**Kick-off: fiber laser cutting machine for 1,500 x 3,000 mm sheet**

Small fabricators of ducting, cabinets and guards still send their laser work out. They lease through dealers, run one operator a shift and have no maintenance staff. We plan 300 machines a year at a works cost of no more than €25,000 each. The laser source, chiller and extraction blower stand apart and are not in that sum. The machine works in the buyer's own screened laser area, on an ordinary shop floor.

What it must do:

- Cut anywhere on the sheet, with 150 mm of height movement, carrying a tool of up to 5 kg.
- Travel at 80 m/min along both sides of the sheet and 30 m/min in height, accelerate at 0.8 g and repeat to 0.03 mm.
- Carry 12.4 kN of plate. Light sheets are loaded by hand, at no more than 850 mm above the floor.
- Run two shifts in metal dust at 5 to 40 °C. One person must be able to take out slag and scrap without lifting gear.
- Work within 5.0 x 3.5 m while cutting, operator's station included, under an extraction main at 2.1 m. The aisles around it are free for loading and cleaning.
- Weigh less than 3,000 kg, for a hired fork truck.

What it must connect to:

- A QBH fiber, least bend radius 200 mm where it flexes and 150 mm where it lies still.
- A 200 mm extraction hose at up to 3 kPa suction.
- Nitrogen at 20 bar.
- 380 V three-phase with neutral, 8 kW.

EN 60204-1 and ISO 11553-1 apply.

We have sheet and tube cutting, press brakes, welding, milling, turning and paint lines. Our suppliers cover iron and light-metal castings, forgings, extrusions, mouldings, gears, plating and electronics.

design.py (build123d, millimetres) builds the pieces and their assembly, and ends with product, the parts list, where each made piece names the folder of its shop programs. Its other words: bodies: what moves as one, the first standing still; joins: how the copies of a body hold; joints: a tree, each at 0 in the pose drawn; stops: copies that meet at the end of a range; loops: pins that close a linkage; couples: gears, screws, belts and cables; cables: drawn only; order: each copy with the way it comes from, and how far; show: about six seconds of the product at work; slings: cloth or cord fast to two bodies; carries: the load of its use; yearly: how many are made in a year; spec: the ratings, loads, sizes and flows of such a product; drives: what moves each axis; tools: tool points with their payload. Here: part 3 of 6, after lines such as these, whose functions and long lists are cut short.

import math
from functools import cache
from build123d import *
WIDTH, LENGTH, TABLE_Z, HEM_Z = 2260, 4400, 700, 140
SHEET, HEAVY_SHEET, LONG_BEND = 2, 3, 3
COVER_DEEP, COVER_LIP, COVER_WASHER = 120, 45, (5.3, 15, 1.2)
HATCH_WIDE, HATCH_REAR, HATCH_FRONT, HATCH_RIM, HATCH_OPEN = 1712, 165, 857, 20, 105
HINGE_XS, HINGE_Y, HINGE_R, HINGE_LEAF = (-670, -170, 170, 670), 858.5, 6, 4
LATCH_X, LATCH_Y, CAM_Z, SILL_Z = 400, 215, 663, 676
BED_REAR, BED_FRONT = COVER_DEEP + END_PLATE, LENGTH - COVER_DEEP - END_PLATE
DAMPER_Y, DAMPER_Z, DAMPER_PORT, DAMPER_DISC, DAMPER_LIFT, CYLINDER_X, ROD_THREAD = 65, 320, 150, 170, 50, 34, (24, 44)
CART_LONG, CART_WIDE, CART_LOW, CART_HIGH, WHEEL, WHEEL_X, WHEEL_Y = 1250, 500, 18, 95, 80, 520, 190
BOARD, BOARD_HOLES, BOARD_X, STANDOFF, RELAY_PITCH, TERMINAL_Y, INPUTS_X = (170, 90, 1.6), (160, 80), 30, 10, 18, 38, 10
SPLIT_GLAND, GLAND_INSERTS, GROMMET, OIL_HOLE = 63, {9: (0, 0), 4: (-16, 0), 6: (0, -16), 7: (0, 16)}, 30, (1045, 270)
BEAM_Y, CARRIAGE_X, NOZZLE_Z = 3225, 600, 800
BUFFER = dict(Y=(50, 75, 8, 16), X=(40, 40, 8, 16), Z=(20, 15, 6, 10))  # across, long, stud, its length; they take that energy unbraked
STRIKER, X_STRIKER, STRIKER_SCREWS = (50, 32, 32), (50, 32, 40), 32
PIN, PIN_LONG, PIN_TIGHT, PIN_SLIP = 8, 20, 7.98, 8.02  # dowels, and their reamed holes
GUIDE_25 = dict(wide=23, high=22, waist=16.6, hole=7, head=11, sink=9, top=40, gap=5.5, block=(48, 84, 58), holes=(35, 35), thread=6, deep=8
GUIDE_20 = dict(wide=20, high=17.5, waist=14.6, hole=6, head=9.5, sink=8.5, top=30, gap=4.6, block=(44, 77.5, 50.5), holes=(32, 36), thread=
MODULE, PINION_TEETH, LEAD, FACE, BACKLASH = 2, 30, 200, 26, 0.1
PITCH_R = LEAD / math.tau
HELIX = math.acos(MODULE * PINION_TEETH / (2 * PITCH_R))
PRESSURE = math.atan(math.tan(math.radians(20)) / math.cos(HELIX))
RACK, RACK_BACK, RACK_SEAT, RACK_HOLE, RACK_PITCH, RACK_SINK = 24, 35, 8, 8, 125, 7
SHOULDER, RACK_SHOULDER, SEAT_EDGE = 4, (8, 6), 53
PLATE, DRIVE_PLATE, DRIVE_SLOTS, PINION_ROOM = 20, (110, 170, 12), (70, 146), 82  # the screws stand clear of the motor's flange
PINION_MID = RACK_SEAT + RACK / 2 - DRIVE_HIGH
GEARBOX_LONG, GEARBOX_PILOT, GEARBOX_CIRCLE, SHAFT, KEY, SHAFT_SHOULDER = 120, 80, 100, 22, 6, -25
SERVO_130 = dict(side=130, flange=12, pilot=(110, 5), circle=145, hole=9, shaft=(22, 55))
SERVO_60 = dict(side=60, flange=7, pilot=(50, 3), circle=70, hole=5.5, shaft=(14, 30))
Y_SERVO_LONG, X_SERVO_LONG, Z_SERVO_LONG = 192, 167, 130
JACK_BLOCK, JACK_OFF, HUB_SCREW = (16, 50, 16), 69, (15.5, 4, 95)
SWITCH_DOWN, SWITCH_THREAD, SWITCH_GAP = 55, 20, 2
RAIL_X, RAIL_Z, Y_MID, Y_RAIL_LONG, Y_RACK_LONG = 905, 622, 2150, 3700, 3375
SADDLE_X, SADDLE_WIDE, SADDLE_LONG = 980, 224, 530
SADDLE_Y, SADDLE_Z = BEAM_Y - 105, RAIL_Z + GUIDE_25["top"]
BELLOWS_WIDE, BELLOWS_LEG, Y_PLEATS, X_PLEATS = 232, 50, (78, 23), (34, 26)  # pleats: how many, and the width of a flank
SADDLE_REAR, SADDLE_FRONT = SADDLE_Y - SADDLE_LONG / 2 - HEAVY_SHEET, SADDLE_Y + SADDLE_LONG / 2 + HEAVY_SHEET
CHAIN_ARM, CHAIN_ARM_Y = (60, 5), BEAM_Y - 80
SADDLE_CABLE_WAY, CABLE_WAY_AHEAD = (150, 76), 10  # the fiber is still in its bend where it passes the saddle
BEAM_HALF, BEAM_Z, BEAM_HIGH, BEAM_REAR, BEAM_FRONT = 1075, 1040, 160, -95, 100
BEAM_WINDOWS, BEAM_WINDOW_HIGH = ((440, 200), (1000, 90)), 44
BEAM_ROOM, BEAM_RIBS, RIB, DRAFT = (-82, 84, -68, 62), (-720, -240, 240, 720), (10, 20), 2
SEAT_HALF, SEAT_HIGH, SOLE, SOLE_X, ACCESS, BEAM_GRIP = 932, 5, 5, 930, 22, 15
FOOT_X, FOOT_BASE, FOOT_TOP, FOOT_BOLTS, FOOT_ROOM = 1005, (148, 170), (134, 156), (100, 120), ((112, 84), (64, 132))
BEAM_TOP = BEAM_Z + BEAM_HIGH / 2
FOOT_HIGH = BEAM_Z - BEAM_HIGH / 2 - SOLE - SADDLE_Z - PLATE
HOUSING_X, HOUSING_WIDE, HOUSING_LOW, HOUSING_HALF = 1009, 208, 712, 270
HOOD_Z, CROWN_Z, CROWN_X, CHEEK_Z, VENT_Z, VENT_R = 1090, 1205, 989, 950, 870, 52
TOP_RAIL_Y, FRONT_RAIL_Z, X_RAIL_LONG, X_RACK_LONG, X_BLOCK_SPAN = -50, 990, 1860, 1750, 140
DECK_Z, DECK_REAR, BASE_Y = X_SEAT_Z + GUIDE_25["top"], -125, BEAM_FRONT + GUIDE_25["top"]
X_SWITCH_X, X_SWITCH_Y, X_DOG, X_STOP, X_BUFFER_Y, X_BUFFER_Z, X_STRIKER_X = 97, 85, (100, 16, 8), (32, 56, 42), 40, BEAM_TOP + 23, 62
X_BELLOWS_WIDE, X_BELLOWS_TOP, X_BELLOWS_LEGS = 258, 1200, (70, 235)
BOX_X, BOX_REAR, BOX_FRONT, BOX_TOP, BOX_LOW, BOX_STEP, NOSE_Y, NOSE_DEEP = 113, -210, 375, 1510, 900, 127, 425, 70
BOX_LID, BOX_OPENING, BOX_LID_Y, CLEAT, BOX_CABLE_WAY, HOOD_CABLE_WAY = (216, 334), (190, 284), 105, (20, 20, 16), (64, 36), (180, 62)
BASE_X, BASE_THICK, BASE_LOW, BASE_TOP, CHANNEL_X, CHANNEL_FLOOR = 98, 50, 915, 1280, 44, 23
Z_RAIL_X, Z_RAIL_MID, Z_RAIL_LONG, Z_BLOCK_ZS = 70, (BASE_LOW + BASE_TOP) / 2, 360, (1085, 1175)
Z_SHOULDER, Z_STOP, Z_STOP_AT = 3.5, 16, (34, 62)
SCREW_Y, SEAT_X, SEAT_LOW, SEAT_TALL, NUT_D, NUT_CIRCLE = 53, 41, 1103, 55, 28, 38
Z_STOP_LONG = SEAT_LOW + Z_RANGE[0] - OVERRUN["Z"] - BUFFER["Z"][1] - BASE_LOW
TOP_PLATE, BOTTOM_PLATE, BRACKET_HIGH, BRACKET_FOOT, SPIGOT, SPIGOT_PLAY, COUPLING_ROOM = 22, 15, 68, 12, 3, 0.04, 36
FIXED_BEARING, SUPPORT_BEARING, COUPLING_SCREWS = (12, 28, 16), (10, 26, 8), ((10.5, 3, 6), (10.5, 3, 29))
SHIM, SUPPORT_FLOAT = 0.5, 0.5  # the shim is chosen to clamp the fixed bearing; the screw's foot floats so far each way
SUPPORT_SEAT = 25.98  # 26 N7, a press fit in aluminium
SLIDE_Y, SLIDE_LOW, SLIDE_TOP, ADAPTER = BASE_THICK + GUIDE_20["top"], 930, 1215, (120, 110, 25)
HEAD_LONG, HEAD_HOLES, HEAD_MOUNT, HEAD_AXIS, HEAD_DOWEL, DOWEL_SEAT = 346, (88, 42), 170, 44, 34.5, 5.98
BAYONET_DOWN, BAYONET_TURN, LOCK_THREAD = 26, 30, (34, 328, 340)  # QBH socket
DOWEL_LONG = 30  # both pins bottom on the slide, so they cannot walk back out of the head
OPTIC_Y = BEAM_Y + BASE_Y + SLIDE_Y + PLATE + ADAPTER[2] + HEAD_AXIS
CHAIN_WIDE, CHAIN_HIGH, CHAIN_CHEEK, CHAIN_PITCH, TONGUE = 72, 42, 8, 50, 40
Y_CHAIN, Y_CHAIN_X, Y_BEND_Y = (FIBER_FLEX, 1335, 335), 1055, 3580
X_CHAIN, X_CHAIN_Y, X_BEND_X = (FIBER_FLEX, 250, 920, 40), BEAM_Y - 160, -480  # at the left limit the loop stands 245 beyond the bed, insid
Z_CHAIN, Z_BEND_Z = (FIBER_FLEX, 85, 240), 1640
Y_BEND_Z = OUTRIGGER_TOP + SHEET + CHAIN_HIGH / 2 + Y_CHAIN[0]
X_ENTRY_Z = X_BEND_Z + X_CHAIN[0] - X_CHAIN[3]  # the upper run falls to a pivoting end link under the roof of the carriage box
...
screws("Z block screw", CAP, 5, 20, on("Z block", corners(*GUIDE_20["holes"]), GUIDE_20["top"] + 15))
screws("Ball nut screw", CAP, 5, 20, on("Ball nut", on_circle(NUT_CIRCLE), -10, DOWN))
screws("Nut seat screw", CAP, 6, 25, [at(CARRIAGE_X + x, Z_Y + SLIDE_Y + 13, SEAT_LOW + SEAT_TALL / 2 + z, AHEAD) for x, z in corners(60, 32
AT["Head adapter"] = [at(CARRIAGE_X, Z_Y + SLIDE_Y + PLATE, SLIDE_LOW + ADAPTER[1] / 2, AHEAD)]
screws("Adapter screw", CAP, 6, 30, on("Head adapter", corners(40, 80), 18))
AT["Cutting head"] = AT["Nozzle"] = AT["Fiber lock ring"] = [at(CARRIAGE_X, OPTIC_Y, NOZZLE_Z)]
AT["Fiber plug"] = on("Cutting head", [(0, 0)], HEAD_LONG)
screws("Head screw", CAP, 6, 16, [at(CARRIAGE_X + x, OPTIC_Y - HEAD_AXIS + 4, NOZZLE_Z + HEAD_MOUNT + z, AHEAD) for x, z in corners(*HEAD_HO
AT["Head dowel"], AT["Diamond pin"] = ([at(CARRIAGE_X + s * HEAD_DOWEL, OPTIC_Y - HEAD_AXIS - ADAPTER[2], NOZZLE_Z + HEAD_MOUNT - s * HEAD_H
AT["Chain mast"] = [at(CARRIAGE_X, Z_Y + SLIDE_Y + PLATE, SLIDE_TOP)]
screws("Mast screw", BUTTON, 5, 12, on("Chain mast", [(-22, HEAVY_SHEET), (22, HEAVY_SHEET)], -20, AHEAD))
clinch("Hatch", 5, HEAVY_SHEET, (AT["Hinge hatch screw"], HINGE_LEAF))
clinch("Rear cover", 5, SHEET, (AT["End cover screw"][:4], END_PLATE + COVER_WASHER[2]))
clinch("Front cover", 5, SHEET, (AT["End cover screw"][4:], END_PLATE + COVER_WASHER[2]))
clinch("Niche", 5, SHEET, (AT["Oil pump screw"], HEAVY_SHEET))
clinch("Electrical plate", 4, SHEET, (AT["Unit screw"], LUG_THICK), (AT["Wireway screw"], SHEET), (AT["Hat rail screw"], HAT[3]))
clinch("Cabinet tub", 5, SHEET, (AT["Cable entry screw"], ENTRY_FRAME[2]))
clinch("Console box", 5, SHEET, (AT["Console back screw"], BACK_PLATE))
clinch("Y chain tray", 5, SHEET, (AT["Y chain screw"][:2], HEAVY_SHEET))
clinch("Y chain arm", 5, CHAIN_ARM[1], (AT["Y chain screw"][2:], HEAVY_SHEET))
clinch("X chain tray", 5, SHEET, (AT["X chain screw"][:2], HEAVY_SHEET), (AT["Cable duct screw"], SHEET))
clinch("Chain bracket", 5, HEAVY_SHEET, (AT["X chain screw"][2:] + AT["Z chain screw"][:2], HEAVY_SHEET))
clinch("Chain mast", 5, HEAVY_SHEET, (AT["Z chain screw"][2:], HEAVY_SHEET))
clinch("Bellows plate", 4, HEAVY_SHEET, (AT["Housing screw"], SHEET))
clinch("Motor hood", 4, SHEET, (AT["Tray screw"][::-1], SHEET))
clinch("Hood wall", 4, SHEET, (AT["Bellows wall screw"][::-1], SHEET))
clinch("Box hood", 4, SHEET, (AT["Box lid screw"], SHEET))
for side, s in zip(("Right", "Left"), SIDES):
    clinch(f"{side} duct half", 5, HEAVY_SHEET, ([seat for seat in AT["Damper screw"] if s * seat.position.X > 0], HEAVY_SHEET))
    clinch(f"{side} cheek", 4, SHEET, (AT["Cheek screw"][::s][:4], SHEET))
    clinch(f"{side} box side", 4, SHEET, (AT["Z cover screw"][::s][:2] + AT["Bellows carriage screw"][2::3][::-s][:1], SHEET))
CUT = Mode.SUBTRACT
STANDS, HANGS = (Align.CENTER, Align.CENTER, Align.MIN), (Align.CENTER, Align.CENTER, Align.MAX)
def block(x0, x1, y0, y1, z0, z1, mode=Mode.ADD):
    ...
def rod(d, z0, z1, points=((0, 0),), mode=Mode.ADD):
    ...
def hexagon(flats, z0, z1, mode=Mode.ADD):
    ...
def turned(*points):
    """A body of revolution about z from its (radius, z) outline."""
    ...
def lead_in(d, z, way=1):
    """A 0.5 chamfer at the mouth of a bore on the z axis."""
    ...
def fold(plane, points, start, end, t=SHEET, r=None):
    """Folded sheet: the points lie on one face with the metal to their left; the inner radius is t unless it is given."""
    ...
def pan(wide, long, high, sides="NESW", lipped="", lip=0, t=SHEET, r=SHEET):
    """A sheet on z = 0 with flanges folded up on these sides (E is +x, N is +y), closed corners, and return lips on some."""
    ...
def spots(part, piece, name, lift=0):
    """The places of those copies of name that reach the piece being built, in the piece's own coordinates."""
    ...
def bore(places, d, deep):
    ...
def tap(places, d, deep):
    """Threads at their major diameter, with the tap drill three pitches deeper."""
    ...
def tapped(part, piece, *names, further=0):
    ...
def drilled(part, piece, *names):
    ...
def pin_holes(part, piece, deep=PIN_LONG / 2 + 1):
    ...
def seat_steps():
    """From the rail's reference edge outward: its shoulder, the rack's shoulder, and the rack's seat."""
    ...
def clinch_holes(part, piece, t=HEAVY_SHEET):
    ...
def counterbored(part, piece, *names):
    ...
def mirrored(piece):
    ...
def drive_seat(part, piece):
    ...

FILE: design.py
def saddle(piece):
    with BuildPart() as part:
        Box(SADDLE_WIDE, SADDLE_LONG, PLATE, align=STANDS)
        drive_seat(part, piece)
        counterbored(part, piece, "Y block screw", "Foot screw")
        tapped(part, piece, "Bellows saddle screw")
        bore(spots(part, piece, "Y limit switch"), 12, PLATE)  # M12 x 1
    return part.part


@cache
def make_right_saddle():
    with BuildPart() as part:
        add(saddle("Right saddle"))
        with BuildSketch():  # the cables come up here from the Y chain
            with Locations((SADDLE_WIDE / 2, X_CHAIN_Y + CABLE_WAY_AHEAD - SADDLE_Y)):
                RectangleRounded(*SADDLE_CABLE_WAY, 12)
        extrude(amount=PLATE, mode=CUT)
        edge = RAIL_X - GUIDE_25["block"][0] / 2 - SADDLE_X
        block(-SADDLE_WIDE / 2, edge, -SADDLE_LONG / 2, SADDLE_LONG / 2, -SHOULDER, 0)  # reference edge of the master blocks; the left saddle follows the beam
        tapped(part, "Right saddle", "Chain arm screw", "Earth screw", further=PLATE)
    return part.part


@cache
def make_left_saddle():
    return saddle("Left saddle")


def foot_room(z0, z1):
    with BuildPart() as room:
        with BuildSketch(Plane.XY.offset(z0)) as outline:
            for size in FOOT_ROOM:
                Rectangle(*size)
            fillet(outline.vertices(), 8)
        extrude(amount=z1 - z0)
    return room.part


def foot_body(stock=0):
    with BuildPart() as body:
        for z in (-stock, FOOT_HIGH + stock):
            with BuildSketch(Plane.XY.offset(z)):
                RectangleRounded(*[a + (b - a) * z / FOOT_HIGH for a, b in zip(FOOT_BASE, FOOT_TOP)], 14)
        loft(ruled=True)
    return body.part


@cache
def make_gantry_foot():
    with BuildPart() as part:
        add(foot_body())
        add(foot_room(0, FOOT_HIGH), mode=CUT)
        tapped(part, "Gantry foot", "Foot screw", "Beam screw")
        pin_holes(part, "Gantry foot")
    return part.part


def beam_room(prints=0):
    """The beam's core: the hollow between its ring ribs, and the windows in its rear wall."""
    y0, y1, z0, z1 = BEAM_ROOM
    ribs = [-BEAM_HALF - 20 - prints, *BEAM_RIBS, BEAM_HALF + 20 + prints]
    with BuildPart() as room:
        for x0, x1 in zip(ribs, ribs[1:]):
            block(x0 + RIB[0] / 2, x1 - RIB[0] / 2, *BEAM_ROOM)
        fillet(room.edges(), 10)
        with BuildSketch(Plane.YZ):
            with Locations(((y0 + y1) / 2, (z0 + z1) / 2)):
                RectangleRounded(y1 - y0 - 2 * RIB[1], z1 - z0 - 2 * RIB[1], 20)
        extrude(amount=BEAM_HALF, both=True)
        with BuildSketch(Plane.XZ.offset(-y0 - 1)):
            for x, long in BEAM_WINDOWS:
                with Locations((-x, 0), (x, 0)):
                    SlotOverall(long, BEAM_WINDOW_HIGH)
        extrude(amount=y0 - BEAM_REAR + 2 + prints)
    return room.part


def beam_body(stock=0):
    """The outside of the beam, parted at mid-height; the stock lies on the faces that are milled."""
    h, lean = BEAM_HIGH / 2, math.tan(math.radians(DRAFT))
    top, front = h + stock, BEAM_FRONT + stock
    edge = FRONT_RAIL_Z + GUIDE_25["wide"] / 2 - BEAM_Z - stock  # the front rail's reference edge
    shoulder = [(front + out + (h + z) * lean * bool(stock), z) for out, z in ((0, edge - SHOULDER * bool(stock)), (SHOULDER, edge), (SHOULDER, 0), (0, SHOULDER * bool(stock)))]
    with BuildPart() as body:
        with BuildSketch(Plane.YZ):
            Polygon((BEAM_REAR, 0), (BEAM_REAR + h * lean, -h), (front, -h), *shoulder, (front, top), (BEAM_REAR + top * lean, top), align=None)
        extrude(amount=BEAM_HALF, both=True)
        with BuildSketch(Plane.XY.offset(-h)):
            with Locations(*[(s * (SOLE_X + BEAM_HALF) / 2, 0) for s in SIDES]):
                Rectangle(BEAM_HALF - SOLE_X, FOOT_BASE[1])
        extrude(amount=-SOLE - stock)
    return body.part


@cache
def make_beam():
    h, seat, rail = BEAM_HIGH / 2, BEAM_HIGH / 2 + SEAT_HIGH, GUIDE_25["wide"] / 2
    steps = [(SEAT_EDGE, h), (-rail - 3, h), (-rail - 3, seat), *[(y, seat + z) for y, z in seat_steps()]]
    with BuildPart() as part:
        add(beam_body())
        with BuildSketch(Plane.YZ):  # the seats of the top rail and the rack
            Polygon(*[(TOP_RAIL_Y + y, z) for y, z in steps], align=None)
        extrude(amount=SEAT_HALF, both=True)
        add(beam_room(), mode=CUT)
        bore(spots(part, "Beam", "Beam screw", BEAM_HIGH), ACCESS, BEAM_HIGH / 2)  # the key goes down these to the spot faces
        counterbored(part, "Beam", "Beam screw")
        tapped(part, "Beam", "X rail screw", further=3)
        tapped(part, "Beam", "X rack screw", "Tray bracket screw", "X dog screw")
        tapped(part, "Beam", "X stop screw", further=5)
        pin_holes(part, "Beam")
    return part.part


@cache
def make_x_stop():
    with BuildPart() as part:
        Box(*X_STOP, align=STANDS)
        tap(spots(part, "X stop", "X buffer"), 8, X_STOP[0])
        counterbored(part, "X stop", "X stop screw")
        pin_holes(part, "X stop")
    return part.part


def striker(piece, size):
    """Meets a buffer; its dowel takes the blow."""
    with BuildPart() as part:
        Box(*size, align=STANDS)
        tapped(part, piece, "Striker screw")
        pin_holes(part, piece)
    return part.part


@cache
def make_striker():
    return striker("Striker", STRIKER)


@cache
def make_x_striker():
    return striker("X striker", X_STRIKER)


@cache
def make_x_dog():
    with BuildPart() as part:  # keeps the switch tripped through the whole overrun
        Box(*X_DOG, align=STANDS)
        drilled(part, "X dog", "X dog screw")
    return part.part


@cache
def make_drive_plate():
    with BuildPart() as part:
        with BuildSketch():
            RectangleRounded(*DRIVE_PLATE[:2], 8)
            with Locations(*corners(*DRIVE_SLOTS)):  # 2.5 each way sets the backlash
                SlotOverall(14, THREAD[8][1], mode=CUT)
        extrude(amount=-DRIVE_PLATE[2])
        Hole(GEARBOX_PILOT / 2)  # H7
        lead_in(GEARBOX_PILOT, 0)
        counterbored(part, "Drive plate", "Gearbox screw")
    return part.part


@cache
def make_jack_block():
    with BuildPart() as part:
        Box(*JACK_BLOCK, align=STANDS)
        drilled(part, "Jack block", "Jack block screw")
        tapped(part, "Jack block", "Jack screw")
    return part.part


@cache
def make_bellows_plate():
    half, ledge, top = SADDLE_WIDE / 2, HOUSING_LOW - 2 - SADDLE_Z, HOUSING_LOW + 30 - SADDLE_Z
    with BuildPart() as part:
        with BuildSketch(Plane.XZ):
            Polygon((-half, 0), (half, 0), (half, top), (-45, top), (-45, ledge), (-half, ledge), align=None)
        extrude(amount=HEAVY_SHEET / 2, both=True)
        drilled(part, "Bellows plate", "Bellows saddle screw")
        clinch_holes(part, "Bellows plate")
    return part.part


@cache
def make_y_chain_arm():
    wide, t = CHAIN_ARM
    low, end = Y_BEND_Z + Y_CHAIN[0] + CHAIN_HIGH / 2 - SADDLE_Z, Y_BEND_Y - Y_CHAIN[2] - CHAIN_ARM_Y
    with BuildPart() as part:  # narrower than its chain: 15 clear of the girder and of the stanchions
        fold(Plane.YZ, [(-20, -t), (35, -t), (35, low), (end, low)], -wide / 2, wide / 2, t)
        drilled(part, "Y chain arm", "Chain arm screw")
        clinch_holes(part, "Y chain arm", t)
    return part.part


@cache
def make_motor_hood():
    high = HOOD_Z - HOUSING_LOW
    with BuildPart() as part:
        fold(Plane.YZ, [(SHEET, high), (-HOUSING_HALF, high), (-HOUSING_HALF, 0)], -HOUSING_WIDE / 2, HOUSING_WIDE / 2)
        with BuildSketch(at(0, -HOUSING_HALF, VENT_Z - HOUSING_LOW, BACK)):  # cross-shaped vent
            for angle in (0, 90):
                SlotOverall(2 * VENT_R - 20, 8, rotation=angle)
            for angle in (0, 90, 180, 270):
                SlotArc(Edge.make_circle(VENT_R, start_angle=angle - 22, end_angle=angle + 22), 8)
        extrude(amount=-SHEET, mode=CUT)
        with BuildSketch(at(0, X_CHAIN_Y - SADDLE_Y, high)):  # cable way
            RectangleRounded(*HOOD_CABLE_WAY, 8)
        extrude(amount=-SHEET, mode=CUT)
        drilled(part, "Motor hood", "Housing screw", "Cheek screw")
        clinch_holes(part, "Motor hood")
    return part.part


@cache
def make_right_beam_hood():
    high = CROWN_Z - HOUSING_LOW
    with BuildPart() as part:
        fold(Plane.YZ, [(HOUSING_HALF, 0), (HOUSING_HALF, high), (0, high), (0, HOOD_Z - HOUSING_LOW)], -HOUSING_WIDE / 2, HOUSING_WIDE / 2)
        block(-HOUSING_WIDE, CROWN_X - HOUSING_X, -1, HOUSING_HALF + 1, CHEEK_Z - HOUSING_LOW, high + 1, CUT)
        drilled(part, "Right beam hood", "Housing screw", "Cheek screw")
        bore(spots(part, "Right beam hood", "Emergency stop button"), 22.3, SHEET)
    return part.part


@cache
def make_left_beam_hood():
    return mirrored(make_right_beam_hood())


@cache
def make_housing_side():
    low, high = HOOD_Z - HOUSING_LOW, CROWN_Z - HOUSING_LOW
    with BuildPart() as part:
        with BuildSketch(Plane.YZ) as outline:
            Polygon((-HOUSING_HALF, 0), (HOUSING_HALF, 0), (HOUSING_HALF, high), (0, high), (0, low), (-HOUSING_HALF, low), align=None)
            fillet(outline.vertices().filter_by(lambda v: v.Y > 0), 2 * SHEET)
        extrude(amount=SHEET / 2, both=True)
        drilled(part, "Housing side", "Housing side screw")  # comes off alone, for the backlash and to change the drive
    return part.part


@cache
def make_housing_cleat():
    with BuildPart() as part:
        Box(*CLEAT, align=STANDS)
        tapped(part, "Housing cleat", "Housing side screw", further=CLEAT[2])
    return part.part


@cache
def make_hood_wall():
    top, front, low = BEAM_TOP + 4 - CROWN_Z, BEAM_Y + BEAM_FRONT + 4 - SADDLE_Y, CHEEK_Z + 5 - CROWN_Z
    with BuildPart() as part:
        with BuildSketch(Plane.YZ) as outline:
            Polygon((0, top), (front, top), (front, low), (HOUSING_HALF, low), (HOUSING_HALF, 0), (0, 0), align=None)
            fillet(outline.vertices(), 2 * SHEET)
        extrude(amount=SHEET / 2, both=True)
        clinch_holes(part, "Hood wall")
    return part.part


@cache
def make_right_cheek():
    x, y, high = -HOUSING_WIDE / 2, HOUSING_HALF - SHEET, HOOD_Z - 2 * SHEET - HOUSING_LOW
    with BuildPart() as part:
        fold(Plane.XY, [(x + 24, y), (x, y), (x, -y), (x + 24, -y)], 0, high)
        block(x - 1, 0, 0, HOUSING_HALF, CHEEK_Z - HOUSING_LOW, high, CUT)  # the beam passes over this step
        clinch_holes(part, "Right cheek")
    return part.part


@cache
def make_left_cheek():
    return mirrored(make_right_cheek())


@cache
def make_x_chain_tray():
    half = TRAY_WIDE / 2
    with BuildPart() as part:
        fold(Plane.YZ, [(-half, 28), (-half, 0), (half, 0), (half, 28)], TRAY_LEFT, TRAY_HALF, r=LONG_BEND)
        with BuildSketch():
            with Locations((HOUSING_X, 0)):
                RectangleRounded(*HOOD_CABLE_WAY, 8)
        extrude(amount=SHEET, mode=CUT)
        drilled(part, "X chain tray", "Tray screw")
        clinch_holes(part, "X chain tray")
    return part.part


@cache
def make_tray_bracket():
    low = HOOD_Z - BEAM_TOP
    with BuildPart() as part:
        fold(Plane.YZ, [(28, HEAVY_SHEET), (-8, HEAVY_SHEET), (-8, low), (-110, low)], -40, 40, HEAVY_SHEET)
        drilled(part, "Tray bracket", "Tray bracket screw")
    return part.part


@cache
def make_cable_duct():
    with BuildPart() as part:
        pan(TRAY_HALF + 3 - CONDUIT_X, TRAY_WIDE + 2 * SHEET, CONDUIT_TOP - HOOD_Z - 8, "NES")
        drilled(part, "Cable duct", "Cable duct screw")
    return part.part


# ---------------------------------------------------------------- carriage and Z unit


@cache
def make_carriage_plate():
    with BuildPart() as part:
        block(-BOX_X, BOX_X, DECK_REAR, BASE_Y, 0, PLATE)
        drive_seat(part, "Carriage plate")
        counterbored(part, "Carriage plate", "Top block screw")
        bore(spots(part, "Carriage plate", "X limit switch"), 12, PLATE)  # M12 x 1
        tapped(part, "Carriage plate", "Z base screw", "Box screw", "Bellows carriage screw", "Sensor box screw")
    return part.part


@cache
def make_z_base():
    with BuildPart() as part:
        edge = Z_RAIL_X + GUIDE_20["wide"] / 2  # the rails' reference edges
        block(-BASE_X, BASE_X, 0, BASE_THICK + Z_SHOULDER, 0, BASE_TOP - BASE_LOW)
        block(-edge, edge, BASE_THICK, BASE_THICK + Z_SHOULDER, 0, BASE_TOP - BASE_LOW, CUT)
        pin_holes(part, "Z base")
        block(-CHANNEL_X, CHANNEL_X, CHANNEL_FLOOR, BASE_THICK, 0, BASE_TOP - BASE_LOW, CUT)
        counterbored(part, "Z base", "Front block screw", "Z base screw")
        tapped(part, "Z base", "Z rail screw", "Z top screw", "Z bottom screw")
        bore(spots(part, "Z base", "Z limit switch"), 12, BASE_X - CHANNEL_X)  # M12 x 1
        bore(spots(part, "Z base", "Z limit switch"), 13, BASE_X - CHANNEL_X - SWITCH_THREAD)
    return part.part


@cache
def make_z_top_plate():
    with BuildPart() as part:
        block(-BASE_X, BASE_X, -SCREW_Y, 34, 0, TOP_PLATE)
        rod(FIXED_BEARING[1] - 4, 0, TOP_PLATE, mode=CUT)
        rod(FIXED_BEARING[1], SPIGOT, TOP_PLATE, mode=CUT)  # H7
        lead_in(FIXED_BEARING[1], TOP_PLATE)
        counterbored(part, "Z top plate", "Z top screw", "Z stop screw")
        pin_holes(part, "Z top plate", TOP_PLATE)
        tapped(part, "Z top plate", "Z bracket screw", further=TOP_PLATE)
    return part.part


@cache
def make_z_bottom_plate():
    with BuildPart() as part:
        block(-BOX_X, BOX_X, -SCREW_Y, 22, -BOTTOM_PLATE, 0)
        Hole(SUPPORT_BEARING[1] / 2 - 2)
        rod(SUPPORT_SEAT, -SUPPORT_BEARING[2], 0, mode=CUT)
        lead_in(SUPPORT_SEAT, 0)
        counterbored(part, "Z bottom plate", "Z bottom screw", "Z stop screw")
        pin_holes(part, "Z bottom plate")
        tapped(part, "Z bottom plate", "Box screw")
    return part.part


@cache
def make_z_stop():
    with BuildPart() as part:  # its buffer meets the nut seat while the blocks have 15 of rail left
        rod(Z_STOP, 0, Z_STOP_LONG)
        tap([at(0, 0, 0, DOWN), at(0, 0, Z_STOP_LONG)], 6, 14)
    return part.part


@cache
def make_z_motor_bracket():
    half, (pilot, deep) = SERVO_60["side"] / 2 + 1, SERVO_60["pilot"]
    with BuildPart() as part:
        block(-50, 50, -half, half, 0, BRACKET_FOOT)
        block(-half, half, -half, half, 0, BRACKET_HIGH)
        rod(FIXED_BEARING[1] - SPIGOT_PLAY, SHIM - SPIGOT, 0)  # centres the bracket and clamps the outer rings through the shim
        rod(FIXED_BEARING[1] - 4, -SPIGOT, BRACKET_HIGH, mode=CUT)
        rod(COUPLING_ROOM, BRACKET_FOOT + 2, BRACKET_HIGH, mode=CUT)
        rod(pilot, BRACKET_HIGH - deep - 1, BRACKET_HIGH, mode=CUT)  # H7
        lead_in(pilot, BRACKET_HIGH)
        bore(spots(part, "Z motor bracket", "Coupling screw", half), 8, half)  # the key reaches the coupling here
        drilled(part, "Z motor bracket", "Z bracket screw")
        tapped(part, "Z motor bracket", "Z servo screw")
    return part.part


@cache
def make_nut_seat():
    with BuildPart() as part:
        block(-SEAT_X, SEAT_X, -24, SLIDE_Y - SCREW_Y, 0, SEAT_TALL)
        rod(NUT_D, 0, SEAT_TALL, mode=CUT)  # H7
        lead_in(NUT_D, 0, -1)
        tapped(part, "Nut seat", "Ball nut screw", "Nut seat screw")
    return part.part


@cache
def make_z_slide():
    with BuildPart() as part:
        block(-BASE_X, BASE_X, 0, PLATE, 0, SLIDE_TOP - SLIDE_LOW)
        counterbored(part, "Z slide", "Z block screw", "Nut seat screw")
        tapped(part, "Z slide", "Mast screw")
        tapped(part, "Z slide", "Adapter screw", further=PLATE)
    return part.part


@cache
def make_head_adapter():
    with BuildPart() as part:
        with BuildSketch():
            RectangleRounded(*ADAPTER[:2], 6)
        extrude(amount=ADAPTER[2])
        counterbored(part, "Head adapter", "Adapter screw")
        tapped(part, "Head adapter", "Head screw")
        for name in ("Head dowel", "Diamond pin"):
            bore(spots(part, "Head adapter", name, ADAPTER[2]), DOWEL_SEAT, ADAPTER[2])  # reamed for a press fit
    return part.part


@cache
def make_chain_mast():
    front, top = OPTIC_Y - CHAIN_HIGH / 2 - AT["Chain mast"][0].position.Y, Z_BEND_Z - Z_CHAIN[2] - SLIDE_TOP
    with BuildPart() as part:
        fold(Plane.YZ, [(HEAVY_SHEET, -40), (HEAVY_SHEET, 70), (front, 70 + front), (front, top)], -CHAIN_WIDE / 2, CHAIN_WIDE / 2, HEAVY_SHEET)
        drilled(part, "Chain mast", "Mast screw")
        clinch_holes(part, "Chain mast")
    return part.part


@cache
def make_chain_bracket():
    with BuildPart() as part:
        fold(Plane.XZ, [(TONGUE + 5, 0), (0, 0), (0, -35)], -CHAIN_WIDE / 2, CHAIN_WIDE / 2, HEAVY_SHEET)
        clinch_holes(part, "Chain bracket")
    return part.part


def box_side(piece, *fixings):
    deck, low = DECK_Z + 1 - BOX_TOP, BOX_LOW - BOX_TOP
    with BuildPart() as part:
        with BuildSketch(Plane.YZ) as outline:
            Polygon((BOX_REAR, deck), (BOX_STEP, deck), (BOX_STEP, low), (BOX_FRONT, low), (BOX_FRONT, 0), (BOX_REAR, 0), align=None)
            fillet(outline.vertices(), 2 * SHEET)
        extrude(amount=SHEET / 2, both=True)
        drilled(part, piece, "Box screw", "Bellows carriage screw", *fixings)
        clinch_holes(part, piece)
    return part.part


@cache
def make_right_box_side():
    return box_side("Right box side", "Box side screw")  # comes off for the cables and for setting the X drive


@cache
def make_left_box_side():
    with BuildPart() as part:
        add(box_side("Left box side"))
        with BuildSketch(Plane.YZ):  # the cables come in from the X chain
            with Locations((X_CHAIN_Y - BEAM_Y, X_ENTRY_Z - BOX_TOP)):
                RectangleRounded(*BOX_CABLE_WAY, 5)
        extrude(amount=SHEET, both=True, mode=CUT)
    return part.part


@cache
def make_box_hood():
    with BuildPart() as part:
        fold(Plane.YZ, [(BOX_FRONT, 0), (BOX_REAR, 0), (BOX_REAR, DECK_Z + 5 - BOX_TOP)], -BOX_X, BOX_X)
        with BuildSketch():  # the two legs of the Z chain
            with Locations((0, OPTIC_Y - BEAM_Y - 2 * Z_CHAIN[0])):
                RectangleRounded(*BOX_CABLE_WAY, 5)
            with Locations((0, OPTIC_Y - BEAM_Y)):
                RectangleRounded(CHAIN_WIDE + 14, CHAIN_HIGH + 14, 5)
            with Locations((0, BOX_LID_Y)):  # the X and Z servos lift out here
                RectangleRounded(*BOX_OPENING, 10)
        extrude(amount=-SHEET, mode=CUT)
        clinch_holes(part, "Box hood")
    return part.part


@cache
def make_box_cleat():
    with BuildPart() as part:
        Box(*CLEAT, align=STANDS)
        tapped(part, "Box cleat", "Box side screw", further=CLEAT[2])
    return part.part


@cache
def make_box_lid():
    with BuildPart() as part:
        with BuildSketch():
            RectangleRounded(*BOX_LID, 8)
        extrude(amount=SHEET)
        drilled(part, "Box lid", "Box lid screw")
    return part.part


@cache
def make_z_cover():
    with BuildPart() as part:
        pan(2 * (BOX_X + 2 * SHEET), BOX_TOP + SHEET - BOX_LOW, NOSE_DEEP, "NEW")
        drilled(part, "Z cover", "Z cover screw")
    return part.part


# ---------------------------------------------------------------- bought: fasteners


@cache
def make_screw(standard, d, length):
    tip = [(0, -length), (d / 2 - 0.4, -length), (d / 2, 0.4 - length), (d / 2, 0)]
    with BuildPart() as part:
        if standard == BOLT:
            turned(*tip, (0, 0))
            hexagon(HEXAGON[d][0], 0, HEXAGON[d][1])
        elif standard == CAP:
            head, key = CAP_HEAD[d]
            turned(*tip, (head / 2, 0), (head / 2, 0.9 * d), (head / 2 - 0.1 * d, d), (0, d))
            hexagon(key, 0.45 * d, d, CUT)
        else:
            head, key = BUTTON_HEAD[d]
            with BuildSketch(Plane.XZ):
                with BuildLine():
                    Polyline((0.4 * d, 0.55 * d), (0, 0.55 * d), *tip, (head / 2, 0), (head / 2, 0.08 * d))
                    RadiusArc((head / 2, 0.08 * d), (0.4 * d, 0.55 * d), -1.1 * d)
                make_face()
            revolve(axis=Axis.Z)
            hexagon(key, 0.2 * d, d, CUT)
    return part.part


def nut(d, flats, high, insert=0):
    with BuildPart() as part:
        hexagon(flats, 0, high)
        rod(0.9 * flats, 0, high + insert)
        Hole(d / 2)
    return part.part


@cache
def make_levelling_nut():
    return nut(20, HEXAGON[20][0], 18)


@cache
def make_cart_wheel_nut():
    return nut(10, HEXAGON[10][0], 8.4, 3)


@cache
def make_earth_nut():
    return nut(6, HEXAGON[6][0], 5.2, 1.8)


@cache
def make_jack_nut():
    return nut(6, HEXAGON[6][0], 3)


@cache
def make_split_gland_nut():
    return nut(SPLIT_GLAND, 75, 8)


@cache
def make_damper_back_nut():
    return nut(8, HEXAGON[8][0], 4)


@cache
def make_damper_lock_nut():
    return nut(8, HEXAGON[8][0], 4)


@cache
def make_cylinder_nut():
    return nut(22, 30, 8)


@cache
def make_gland_nut():
    return nut(25, 32, 6)


@cache
def make_union_nut():
    return nut(14, 19, 4)


@cache
def make_latch_nut():
    return nut(22, 27, 5)


@cache
def make_clinch_nut(d):
    with BuildPart() as part:
        rod(CLINCH[d][1], 0, 2)
        rod(CLINCH[d][0], -0.9, 0)
        Hole(d / 2)
    return part.part


@cache
def make_earth_stud():
    with BuildPart() as part:
        turned((0, 0), (3, 0), (3, 11.4), (2.4, 12), (0, 12))
    return part.part


@cache
def make_service_stud():
    with BuildPart() as part:
        turned((0, 0), (3, 0), (3, 15.4), (2.4, 16), (0, 16))
    return part.part


@cache
def make_service_nut():
    return nut(6, HEXAGON[6][0], 5.2, 1.8)


@cache
def make_end_cover_washer():
    return ring(*COVER_WASHER)


@cache
def make_dowel():
    with BuildPart() as part:
        rod(PIN, 0, PIN_LONG)
        chamfer(part.edges().filter_by(GeomType.CIRCLE), 0.8)
    return part.part


@cache
def make_relieved_dowel():
    with BuildPart() as part:  # relieved along the line to the round dowel
        add(make_dowel())
        with BuildSketch(Plane.XY.offset(PIN_LONG / 2)):
            Circle(PIN)
            Polygon((3.2, 0), (0, 5.6), (-3.2, 0), (0, -5.6), mode=CUT)
        extrude(amount=PIN_LONG / 2, mode=CUT)
    return part.part


@cache
def make_head_dowel():
    with BuildPart() as part:
        rod(6, 0, DOWEL_LONG)
        chamfer(part.edges().filter_by(GeomType.CIRCLE), 0.6)
    return part.part


@cache
def make_diamond_pin():
    with BuildPart() as part:  # relieved along the line to the round dowel
        add(make_head_dowel())
        with BuildSketch(Plane.XY.offset(ADAPTER[2])):
            Circle(4)
            Polygon((2.4, 0), (0, 4.2), (-2.4, 0), (0, -4.2), mode=CUT)
        extrude(amount=5, mode=CUT)
    return part.part


@cache
def make_drive_plate_washer():
    return ring(8.4, 24, SHEET)


@cache
def make_bearing_shim():
    return ring(20, FIXED_BEARING[1] - 0.2, SHIM)


@cache
def make_circlip():
    with BuildPart() as part:  # DIN 471, 10 x 1
        with BuildSketch():
            with Locations((0, 0.36)):
                Circle(6.24)
            with Locations((0, -6)):
                Rectangle(8.4, 6)
            Circle(8.1, mode=Mode.INTERSECT)
            Circle(4.8, mode=CUT)
            Rectangle(2.4, 10, align=(Align.CENTER, Align.MAX), mode=CUT)
            with Locations((-2.7, -6), (2.7, -6)):
                Circle(0.75, mode=CUT)
        extrude(amount=1)
    return part.part


@cache
def make_pinion_washer():
    with BuildPart() as part:
        rod(28, 0, SHEET)
        Hole(3.2)
    return part.part


@cache
def make_board_standoff():
    return ring(3, 4.2, STANDOFF + SHEET)


# ---------------------------------------------------------------- bought: guides and drives


def rail_bar(size, length, play=0, mode=Mode.ADD):
    w, n, h = size["wide"] / 2 + play, size["waist"] / 2 + play, size["high"]
    with BuildSketch(Plane.XZ) as section:
        Polygon((0, 0), (w, 0), (w, 0.45 * h), (n, 0.58 * h), (n, 0.68 * h), (w, 0.8 * h), (w, 0.95 * h + play), (w - 0.05 * h, h + play), (0, h + play), align=None)
        mirror(about=Plane.YZ)
    extrude(section.sketch, length / 2, both=True, mode=mode)


def guide_rail(size, length):
    with BuildPart() as part:
        rail_bar(size, length)
        rod(size["hole"], 0, size["high"], rail_holes(length), CUT)
        rod(size["head"], size["high"] - size["sink"], size["high"], rail_holes(length), CUT)
    return part.part


def guide_block(size):
    wide, long, steel = size["block"]
    with BuildPart() as part:
        block(-wide / 2, wide / 2, -steel / 2, steel / 2, size["gap"], size["top"])
        block(0.5 - wide / 2, wide / 2 - 0.5, -long / 2, long / 2, size["gap"], size["top"] - 1.5)  # end caps with their wipers
        rail_bar(size, long, 0.05, CUT)
        rod(size["thread"], size["top"] - size["deep"], size["top"], corners(*size["holes"]), CUT)
    return part.part


@cache
def make_y_rail():
    return guide_rail(GUIDE_25, Y_RAIL_LONG)


@cache
def make_x_rail():
    return guide_rail(GUIDE_25, X_RAIL_LONG)


@cache
def make_z_rail():
    return guide_rail(GUIDE_20, Z_RAIL_LONG)


@cache
def make_y_block():
    return guide_block(GUIDE_25)


@cache
def make_x_block():
    return guide_block(GUIDE_25)


@cache
def make_z_block():
    return guide_block(GUIDE_20)

def rack(length):
    """Helical rack along y with its pitch line on x = 0; the butted lengths of a run are drawn as one"""
    pitch, flank, lean = LEAD / PINION_TEETH, math.tan(PRESSURE), math.tan(HELIX) * RACK
    gaps = 2 * int(length / pitch / 2) - 1
    tip, root = (pitch / 4 + BACKLASH / 2 + k * MODULE * flank for k in (1, -1.25))
    teeth = [p for y in row(gaps, pitch) for p in ((MODULE, y - tip), (-1.25 * MODULE, y - root), (-1.25 * MODULE, y + root), (MODULE, y + tip))]
    outline = [(MODULE - RACK, -length / 2), (MODULE, -length / 2), *teeth, (MODULE, length / 2), (MODULE - RACK, length / 2)]
    with BuildPart() as holes:
        rod(7, 0, RACK, rack_holes(length))
        rod(11, RACK - RACK_SINK, RACK, rack_holes(length))
    with BuildPart() as part:
        add(Solid.extrude(Face(Wire.make_polygon([(x, y - lean / 2) for x, y in outline])), (0, lean, RACK)), clean=False)
        add(holes.part, clean=False, mode=CUT)
    return part.part


@cache
def make_y_rack():
    return rack(Y_RACK_LONG)


@cache
def make_x_rack():
    return rack(X_RACK_LONG)


@cache
def make_pinion():
    base, twist = PITCH_R * math.cos(PRESSURE), math.tan(HELIX) * FACE / PITCH_R

    def flank(r, tooth, side):
        roll = math.acos(min(base / r, 1))
        half = math.pi / PINION_TEETH / 2 + math.tan(PRESSURE) - PRESSURE - math.tan(roll) + roll
        angle = math.tau * tooth / PINION_TEETH + side * half + twist / 2
        return r * math.cos(angle), r * math.sin(angle)

    root, radii = PITCH_R - 1.25 * MODULE, (base + 0.2, PITCH_R, PITCH_R + MODULE)
    with BuildSketch(Plane.XY.offset(PINION_MID - FACE / 2)) as outline:
        with BuildLine():
            for k in range(PINION_TEETH):
                for side in SIDES:
                    ThreePointArc(*[flank(r, k, side) for r in radii])
                Line(flank(radii[2], k, -1), flank(radii[2], k, 1))
                Polyline(flank(radii[0], k, 1), flank(root, k, 1), flank(root, k + 1, -1), flank(radii[0], k + 1, -1))
        make_face()
    with BuildPart() as part:
        add(Solid.extrude_linear_with_rotation(outline.sketch.face(), (0, 0, PINION_MID - FACE / 2), (0, 0, FACE), -math.degrees(twist)))
        rod(45, PINION_MID + FACE / 2, SHAFT_SHOULDER)
        Hole(SHAFT / 2)
        block(0, SHAFT / 2 + 2.8, -KEY / 2, KEY / 2, PINION_MID - FACE, 0, CUT)  # DIN 6885
    return part.part


@cache
def make_gearbox():
    side, (pilot, deep) = SERVO_130["side"], SERVO_130["pilot"]
    with BuildPart() as part:
        with BuildSketch():
            RectangleRounded(90, 90, 8)
        extrude(amount=16)
        rod(86, 0, 85)
        with BuildSketch(Plane.XY.offset(85)):
            RectangleRounded(side, side, 10)
        extrude(amount=GEARBOX_LONG - 85)
        rod(GEARBOX_PILOT - 0.03, -10, 0)
        for d, z0, z1 in ((30.1, -10, 0), (60.1, 0, 40), (18.1, 40, 62), (46, 62, GEARBOX_LONG), (pilot, GEARBOX_LONG - deep - 1, GEARBOX_LONG)):
            rod(d, z0, z1, mode=CUT)
        bore([at(*HUB_SCREW, BACK)], 10, side)  # the key reaches the hub's screw here
        rod(6, 0, 14, on_circle(GEARBOX_CIRCLE), CUT)
        rod(8, GEARBOX_LONG - 18, GEARBOX_LONG, on_circle(SERVO_130["circle"]), CUT)
    return part.part


@cache
def make_gearbox_shaft():
    end = PINION_MID - FACE / 2 + 1
    with BuildPart() as part:  # the planet carrier with its keyed output shaft
        turned((0, end), (SHAFT / 2 - 1, end), (SHAFT / 2, end + 1), (SHAFT / 2, SHAFT_SHOULDER), (15, SHAFT_SHOULDER), (15, 0.05), (30, 0.05), (30, 39.95), (0, 39.95))
        block(0, SHAFT / 2 + 2.5, -KEY / 2, KEY / 2, end + 3, SHAFT_SHOULDER - 4)
        rod(6, end, end + 18, mode=CUT)
    return part.part


def clamp_seat(seat, d):
    """The counterbore and the thread of a screw across a hub's slit."""
    bore([at(*seat, AHEAD) * Pos(0, 0, 20)], CAP_HEAD[d][0] + 0.2, 20)
    bore([at(*seat, AHEAD)], THREAD[d][1], seat[1])
    bore([at(*seat, AHEAD)], d, 25)


@cache
def make_gearbox_input():
    with BuildPart() as part:  # the sun shaft with its slit clamping hub
        turned((0, 40.05), (9, 40.05), (9, 62.05), (20, 62.05), (20, 105), (SHAFT / 2, 105), (SHAFT / 2, 64), (0, 64))
        block(0, 21, -0.75, 0.75, 80, 105, CUT)
        clamp_seat(HUB_SCREW, 5)
    return part.part


def servo_case(size, long):
    """Flange on z = 0, stator, encoder cap, and the power and encoder plugs on +x, pointing down."""
    side, (pilot, deep), shaft = size["side"], size["pilot"], size["shaft"][0]
    with BuildPart() as part:
        with BuildSketch():
            RectangleRounded(side, side, side / 16)
        extrude(amount=size["flange"])
        with BuildSketch() as stator:
            Rectangle(side, side)
            chamfer(stator.vertices(), 0.3 * side)
        extrude(amount=long - 30)
        rod(0.75 * side, 0, long)
        fillet(part.edges().group_by(Axis.Z)[-1], 5)
        rod(pilot - 0.03, -deep, 0)
        for s in SIDES:
            block(side / 2, side / 2 + 26, s * side / 7 - side / 14, s * side / 7 + side / 14, long - 62, long - 38)
        rod(size["hole"], 0, size["flange"], on_circle(size["circle"]), CUT)
        rod(shaft + 0.1, -deep, long - 20, mode=CUT)
        rod(side / 2 + 1, 20, long - 45, mode=CUT)
    return part.part


def servo_rotor(size, long):
    d, out = size["shaft"]
    with BuildPart() as part:
        rod(d, -out, long - 21)
        chamfer(part.edges().group_by(Axis.Z)[0], 0.8)
        rod(size["side"] / 2, 20.05, long - 45.05)
    return part.part


@cache
def make_y_servo():
    return servo_case(SERVO_130, Y_SERVO_LONG)


@cache
def make_y_servo_rotor():
    return servo_rotor(SERVO_130, Y_SERVO_LONG)


@cache
def make_x_servo():
    return servo_case(SERVO_130, X_SERVO_LONG)


@cache
def make_x_servo_rotor():
    return servo_rotor(SERVO_130, X_SERVO_LONG)


@cache
def make_z_servo():
    return servo_case(SERVO_60, Z_SERVO_LONG)


@cache
def make_z_servo_rotor():
    return servo_rotor(SERVO_60, Z_SERVO_LONG)


@cache
def make_ball_screw():
    foot = BASE_LOW + SUPPORT_FLOAT - BASE_TOP - SPIGOT
    groove, journal = foot - SUPPORT_BEARING[2] - 2 * SUPPORT_FLOAT, 4.99  # 10 f6 slides in the support bearing
    with BuildPart() as part:  # its ball track is drawn plain
        turned((0, foot - 12), (4.5, foot - 12), (journal, foot - 11.5), (journal, groove - 1.1), (4.8, groove - 1.1), (4.8, groove), (journal, groove), (journal, foot),
               (7.4, foot), (8, foot + 0.6), (8, 0), (6, 0), (6, 36), (5, 36), (5, 50.5), (4.5, 51), (0, 51))
    return part.part


@cache
def make_ball_nut():
    with BuildPart() as part:
        with BuildSketch():
            Circle(24)
            Rectangle(48, 40, mode=Mode.INTERSECT)
        extrude(amount=-10)
        rod(NUT_D - 0.02, 0, 47)
        Hole(8.05)
        rod(5.5, -10, 0, on_circle(NUT_CIRCLE), CUT)
    return part.part


def ring(inside, outside, wide):
    with BuildPart() as part:
        rod(outside, 0, wide)
        Hole(inside / 2)
    return part.part


@cache
def make_fixed_bearing_inner():
    return ring(FIXED_BEARING[0], 17.1, FIXED_BEARING[2])


@cache
def make_fixed_bearing_outer():
    return ring(17.2, *FIXED_BEARING[1:])


@cache
def make_support_bearing_inner():
    return ring(SUPPORT_BEARING[0], 15.1, SUPPORT_BEARING[2])


@cache
def make_support_bearing_outer():
    return ring(15.2, *SUPPORT_BEARING[1:])


@cache
def make_bearing_lock_nut():
    with BuildPart() as part:
        rod(16.5, 0, 5)
        hexagon(19, 5, 13)
        Hole(6)
    return part.part


@cache
def make_coupling():
    with BuildPart() as part:
        turned((5, 0), (15, 0), (15, 12), (13, 12), (13, 23), (15, 23), (15, 35), (7, 35), (7, 17), (5, 17))
        for seat in COUPLING_SCREWS:  # slit clamping hubs
            block(0, 16, -0.6, 0.6, seat[2] - 6, seat[2] + 6, CUT)
            clamp_seat(seat, 3)
    return part.part


def buffer(d, long, stud, stud_long):
    with BuildPart() as part:
        rod(d, 0, long)
        fillet(part.edges().group_by(Axis.Z)[-1], 3)
        rod(stud, -stud_long, 0)
    return part.part


@cache
def make_y_buffer():
    return buffer(*BUFFER["Y"])


@cache
def make_x_buffer():
    return buffer(*BUFFER["X"])


@cache
def make_z_buffer():
    return buffer(*BUFFER["Z"])


def limit_switch():
    with BuildPart() as part:  # inductive, M12 x 1, with its lock nut
        rod(12, -SWITCH_DOWN, 6)
        hexagon(17, 0, 4)
    return part.part


@cache
def make_y_limit_switch():
    return limit_switch()


@cache
def make_x_limit_switch():
    return limit_switch()


@cache
def make_hatch_switch():
    return limit_switch()


@cache
def make_z_limit_switch():
    return limit_switch()


# ---------------------------------------------------------------- bought: bellows and energy chains


def bellows(piece, length, pleats, wide, legs, *fixings):
    """A pleated cover of U section along z, its crests on y = 0, with a frame and screw ears at each end."""
    # The stiffeners in its pleats, which ride on the rail, are left out

    def section(outer, inner):
        lines = [[(d - wide / 2, -legs[0]), (d - wide / 2, -d), (wide / 2 - d, -d), (wide / 2 - d, -legs[1])] for d in (inner, outer)]
        return lines[0] + lines[1][::-1]

    count, flank = pleats
    step = (length - 2 * SHEET) / (2 * count)
    deep = math.sqrt(flank ** 2 - step ** 2)
    folds = [Wire.make_polygon([(x, y, SHEET + k * step) for x, y in section(deep * (k % 2), deep * (k % 2) + SHEET)]) for k in range(2 * count + 1)]
    with BuildPart() as part:
        with BuildSketch(Plane.XY, Plane.XY.offset(length - SHEET)):
            Polygon(*section(0, flank + 4), align=None)
        extrude(amount=SHEET, dir=UP)
        with Locations(*[spot for name in fixings for spot in spots(part, piece, name)]):
            Cylinder(9, SHEET, align=HANGS)
        drilled(part, piece, *fixings)
        add(Solid.make_loft(folds, ruled=True), clean=False)
    return part.part


@cache
def make_rear_bellows():
    return bellows("Rear bellows", SADDLE_REAR - BED_REAR, Y_PLEATS, BELLOWS_WIDE, [BELLOWS_LEG] * 2, "Bellows bed screw", "Bellows saddle screw")


@cache
def make_front_bellows():
    return bellows("Front bellows", BED_FRONT - SADDLE_FRONT, Y_PLEATS, BELLOWS_WIDE, [BELLOWS_LEG] * 2, "Bellows bed screw", "Bellows saddle screw")


@cache
def make_left_bellows():
    return bellows("Left bellows", BOX_LEFT + WALL_X, X_PLEATS, X_BELLOWS_WIDE, X_BELLOWS_LEGS, "Bellows wall screw", "Bellows carriage screw")


@cache
def make_right_bellows():
    return bellows("Right bellows", WALL_X - BOX_RIGHT, X_PLEATS, X_BELLOWS_WIDE, X_BELLOWS_LEGS, "Bellows wall screw", "Bellows carriage screw")


def energy_chain(name, radius, fixed, moving, drop=0):
    """The bend lies about the origin, the fixed run along +x below it and the moving run above; each ends in a screw tongue."""
    ends, slope = chain_ends(radius, fixed, moving, drop), chain_slope(radius, fixed, moving, drop)
    h, w, bend = CHAIN_HIGH / 2, CHAIN_WIDE / 2, (math.pi + slope) * radius
    length = fixed + bend + (moving - radius * math.sin(slope)) / math.cos(slope)
    tongues = [(x + TONGUE / 2, y + side * (h - HEAVY_SHEET / 2)) for (x, y), side in zip(ends, TONGUES[name])]

    def station(s):
        arc = min(max(s - fixed, 0), bend)
        return Rot(0, 0, -math.degrees(arc / radius)) * Pos(fixed + arc - s, -radius)

    def run_edge(off):
        """Along the moving run and its end link, so far outside their middle."""
        return [((radius + off) * math.sin(slope), (radius + off) * math.cos(slope)), *[(moving + x, radius - drop + off) for x in (off * math.tan(slope / 2), TONGUE)]]

    links = round(length / CHAIN_PITCH)
    pitch = length / links
    pivots, middles = [station(k * pitch) for k in range(1, links)], [station((k + 0.5) * pitch) for k in range(links)]
    if drop:  # this end link pivots both ways
        pivots.append(station(length))
    with BuildPart() as part:
        with BuildSketch():  # cross bars and tongues
            with Locations(*middles):
                with Locations((0, 3 - h), (0, h - 3)):
                    Rectangle(24, 4)
            with Locations(*tongues):
                Rectangle(TONGUE, HEAVY_SHEET)
        extrude(amount=w - CHAIN_CHEEK, both=True)
        with Locations(*[at(x, y, z, AHEAD) for x, y in tongues for z in (-18, 18)]):
            Cylinder(THREAD[5][1] / 2, HEAVY_SHEET, mode=CUT)
        with BuildSketch(Plane.XY.offset(-w), Plane.XY.offset(w - CHAIN_CHEEK)):  # side links
            Circle(radius + h)
            Circle(radius - h, mode=CUT)
            far = 2 * radius
            Polygon((0, 0), (0, -far), (far, -far), (far, far), (far * math.tan(slope), far), align=None, mode=CUT)
            Polygon(*run_edge(-h), *run_edge(h)[::-1], align=None)
            with Locations((0, -radius)):
                Rectangle(fixed + TONGUE, CHAIN_HIGH, align=(Align.MIN, Align.CENTER))
            with Locations(*pivots):
                with Locations((0, -h), (0, h)):
                    Rectangle(3, 18, mode=CUT)
        extrude(amount=CHAIN_CHEEK)
        with BuildSketch(Plane.XY.offset(-w - 1), Plane.XY.offset(w)):  # pivot caps
            with Locations(*pivots):
                Circle(9)
        extrude(amount=1)
    return part.part


@cache
def make_y_chain():
    return energy_chain("Y chain", *Y_CHAIN)


@cache
def make_x_chain():
    return energy_chain("X chain", *X_CHAIN)


@cache
def make_z_chain():
    return energy_chain("Z chain", *Z_CHAIN)


# ---------------------------------------------------------------- bought: cutting head


@cache
def make_cutting_head():
    """The optical axis is z, with the nozzle's tip at 0 and the mounting face toward -y."""
    d, low, top = LOCK_THREAD
    with BuildPart() as part:
        turned((0, 12), (9, 12), (11, 22), (13.5, 22), (13.5, 33), (11, 33), (17, 79), (26, 82), (26, 91), (20, 91), (20, 315), (23, 315), (23, low), (d / 2, low), (d / 2, top), (0, top))
        with BuildSketch(Plane.XY.offset(91)) as body:
            with Locations((0, -2)):
                Rectangle(56, 60)
            chamfer(body.vertices(), 3)
        extrude(amount=175)
        with BuildSketch(at(0, -HEAD_AXIS, HEAD_MOUNT, AHEAD)):  # mounting plate
            RectangleRounded(102, 57, 7)
            with Locations((-51, 0), (51, 0)):
                RectangleRounded(26, 27, 8, mode=CUT)
        extrude(amount=12)
        with Locations(at(0, 28, HEAD_MOUNT - 10, AHEAD)):  # focus knob
            Cylinder(14, 6.6, align=STANDS)
        block(-12, 30, 28, 34, 108, 122)  # drawer of the guard window
        block(-48, -28, -20, 20, 205, 250)  # amplifier of the height sensor
        rod(10, 266, 280, [(-22, 20), (22, 20)])  # water
        rod(12, 260, 286, [(0, -28)])  # cutting gas
        counterbored(part, "Cutting head", "Head screw")
        bore([at(s * HEAD_DOWEL, -HEAD_AXIS, HEAD_MOUNT - s * HEAD_HOLES[1] / 2, BACK) for s in SIDES], 6.03, 5.5)
        rod(16, HEAD_LONG - 50, HEAD_LONG, mode=CUT)  # QBH socket
        with Locations(*[at(s * 6.5, 0, HEAD_LONG - BAYONET_DOWN, OUT[s]) for s in SIDES]):  # its bayonet pins
            Cylinder(1.5, 3, align=STANDS)
        rod(4, 98, 286, [(0, -28)], CUT)  # the gas enters under the guard window
        bore([at(0, -28, 101, BACK)], 3.5, 28)
        rod(6, 12, 112, mode=CUT)  # the beam's way
        rod(6, 116, HEAD_LONG, mode=CUT)
        rod(11, 12, 19, mode=CUT)
    return part.part


@cache
def make_nozzle():
    with BuildPart() as part:
        turned((0.75, 0), (1.8, 0), (7.5, 9), (7.5, 12), (5.5, 12), (5.5, 17), (3, 17))
    return part.part


@cache
def make_fiber_plug():
    with BuildPart() as part:
        turned((0, -50), (7, -50), (8, -48), (8, 0), (10, 0), (10, 14), (8, 24), (11, 34), (11, 46), (6, 90), (0, 90))
        block(-27, 27, -6, 6, 3, 13)
        rod(9, 13, 26, [(-21, 0), (21, 0)])  # water
        for angle in (0, 180):  # bayonet slots
            with BuildSketch(Plane.XZ.rotated((0, 0, angle - 14))):
                with Locations((8, -BAYONET_DOWN)):
                    Rectangle(3.4, 3)
            revolve(axis=Axis.Z, revolution_arc=BAYONET_TURN + 14, mode=CUT)
            with Locations(Rot(0, 0, angle + BAYONET_TURN)):
                block(6, 9, -1.7, 1.7, -50, 1.5 - BAYONET_DOWN, CUT)
    return part.part


@cache
def make_fiber_lock_ring():
    d, low, top = LOCK_THREAD
    with BuildPart() as part:  # turned up against the plug's collar, it draws the bayonet tight
        turned((d / 2, low + 3), (23, low + 3), (23, top - 2), (d / 2, HEAD_LONG), (8.2, HEAD_LONG), (8.2, top + 1), (d / 2, top + 1))
    return part.part


# ---------------------------------------------------------------- bought: fittings


@cache
def make_ball_transfer():
    with BuildPart() as part:
        with BuildSketch():
            Ellipse(37, 24)
        extrude(amount=SHEET)
        turned((0, 0), (20, 0), (20, 15), (13, 23), (0, 23))
        with Locations((0, 0, 18)):
            Sphere(12.5)
        drilled(part, "Ball transfer", "Ball transfer screw")
    return part.part


@cache
def make_cart_wheel():
    with BuildPart() as part:  # the wheel and the stub axle that it turns on are drawn as one
        rod(WHEEL, 4, 28)
        fillet(part.edges().filter_by(GeomType.CIRCLE), 4)
        rod(22, 0, 4)
        rod(10, -14, 0)
    return part.part


@cache
def make_damper_cylinder():
    with BuildPart() as part:  # ISO 6432, 20 x 50
        turned((0, -110), (13.5, -110), (13.5, -94), (10.7, -94), (10.7, -16), (13.5, -16), (13.5, 0), (11, 0), (11, 20), (0, 20))
        rod(8.1, -20, 20, mode=CUT)
        rod(20, -82, -20, mode=CUT)
    return part.part


@cache
def make_damper_rod():
    with BuildPart() as part:
        rod(8, -82, ROD_THREAD[1])
        rod(19.9, -82, -71)
    return part.part


def barrel(x0, x1, r, mode=Mode.ADD):
    with Locations(at(x0, 0, 0, RIGHT)):
        Cylinder(r, x1 - x0, align=STANDS, mode=mode)


@cache
def make_hinge_fixed_leaf():
    face = HINGE_LEAF - HINGE_R
    with BuildPart() as part:
        block(-30, 30, 6.5, 30, -HINGE_R, face)
        stop = [Vector(-r, face).rotate(Axis.Z, -HATCH_OPEN) for r in (13, 4)]
        for x in (-30, 12.2):
            block(x, x + 17.8, 2, 7, -HINGE_R, face)
            barrel(x, x + 17.8, HINGE_R - 0.3)
            with BuildSketch(Plane.YZ.offset(x)):  # the open leaf leans on this lug
                Polygon((2, face), (13, face), *stop, align=None)
            extrude(amount=17.8)
        barrel(-30, 30, 3)
        drilled(part, "Hinge fixed leaf", "Hinge rail screw")
    return part.part


@cache
def make_hinge_moving_leaf():
    with BuildPart() as part:
        block(-30, 30, -30, -6.5, -HINGE_R, HINGE_LEAF - HINGE_R)
        block(-12, 12, -7, -2, -HINGE_R, HINGE_LEAF - HINGE_R)
        barrel(-12, 12, HINGE_R - 0.3)
        barrel(-12, 12, 3.05, CUT)
        drilled(part, "Hinge moving leaf", "Hinge hatch screw")
    return part.part


@cache
def make_latch_barrel():
    with BuildPart() as part:
        turned((6.05, -18), (11, -18), (11, 0), (16, 0), (14, 4), (6.05, 4))
    return part.part


@cache
def make_latch_handle():
    low = CAM_Z - TABLE_Z
    with BuildPart() as part:
        with BuildSketch(Plane.XY.offset(9)):
            SlotOverall(80, 16)
        extrude(amount=9)
        fillet(part.edges().group_by(Axis.Z)[-1], 3)
        rod(22, 4.05, 12)
        rod(12, low, 5)
        rod(16, -22, -18.05)
        block(-4, 4, -4, 4, low - 3.8, low)
        rod(5, low - 4, low + 9, mode=CUT)
    return part.part
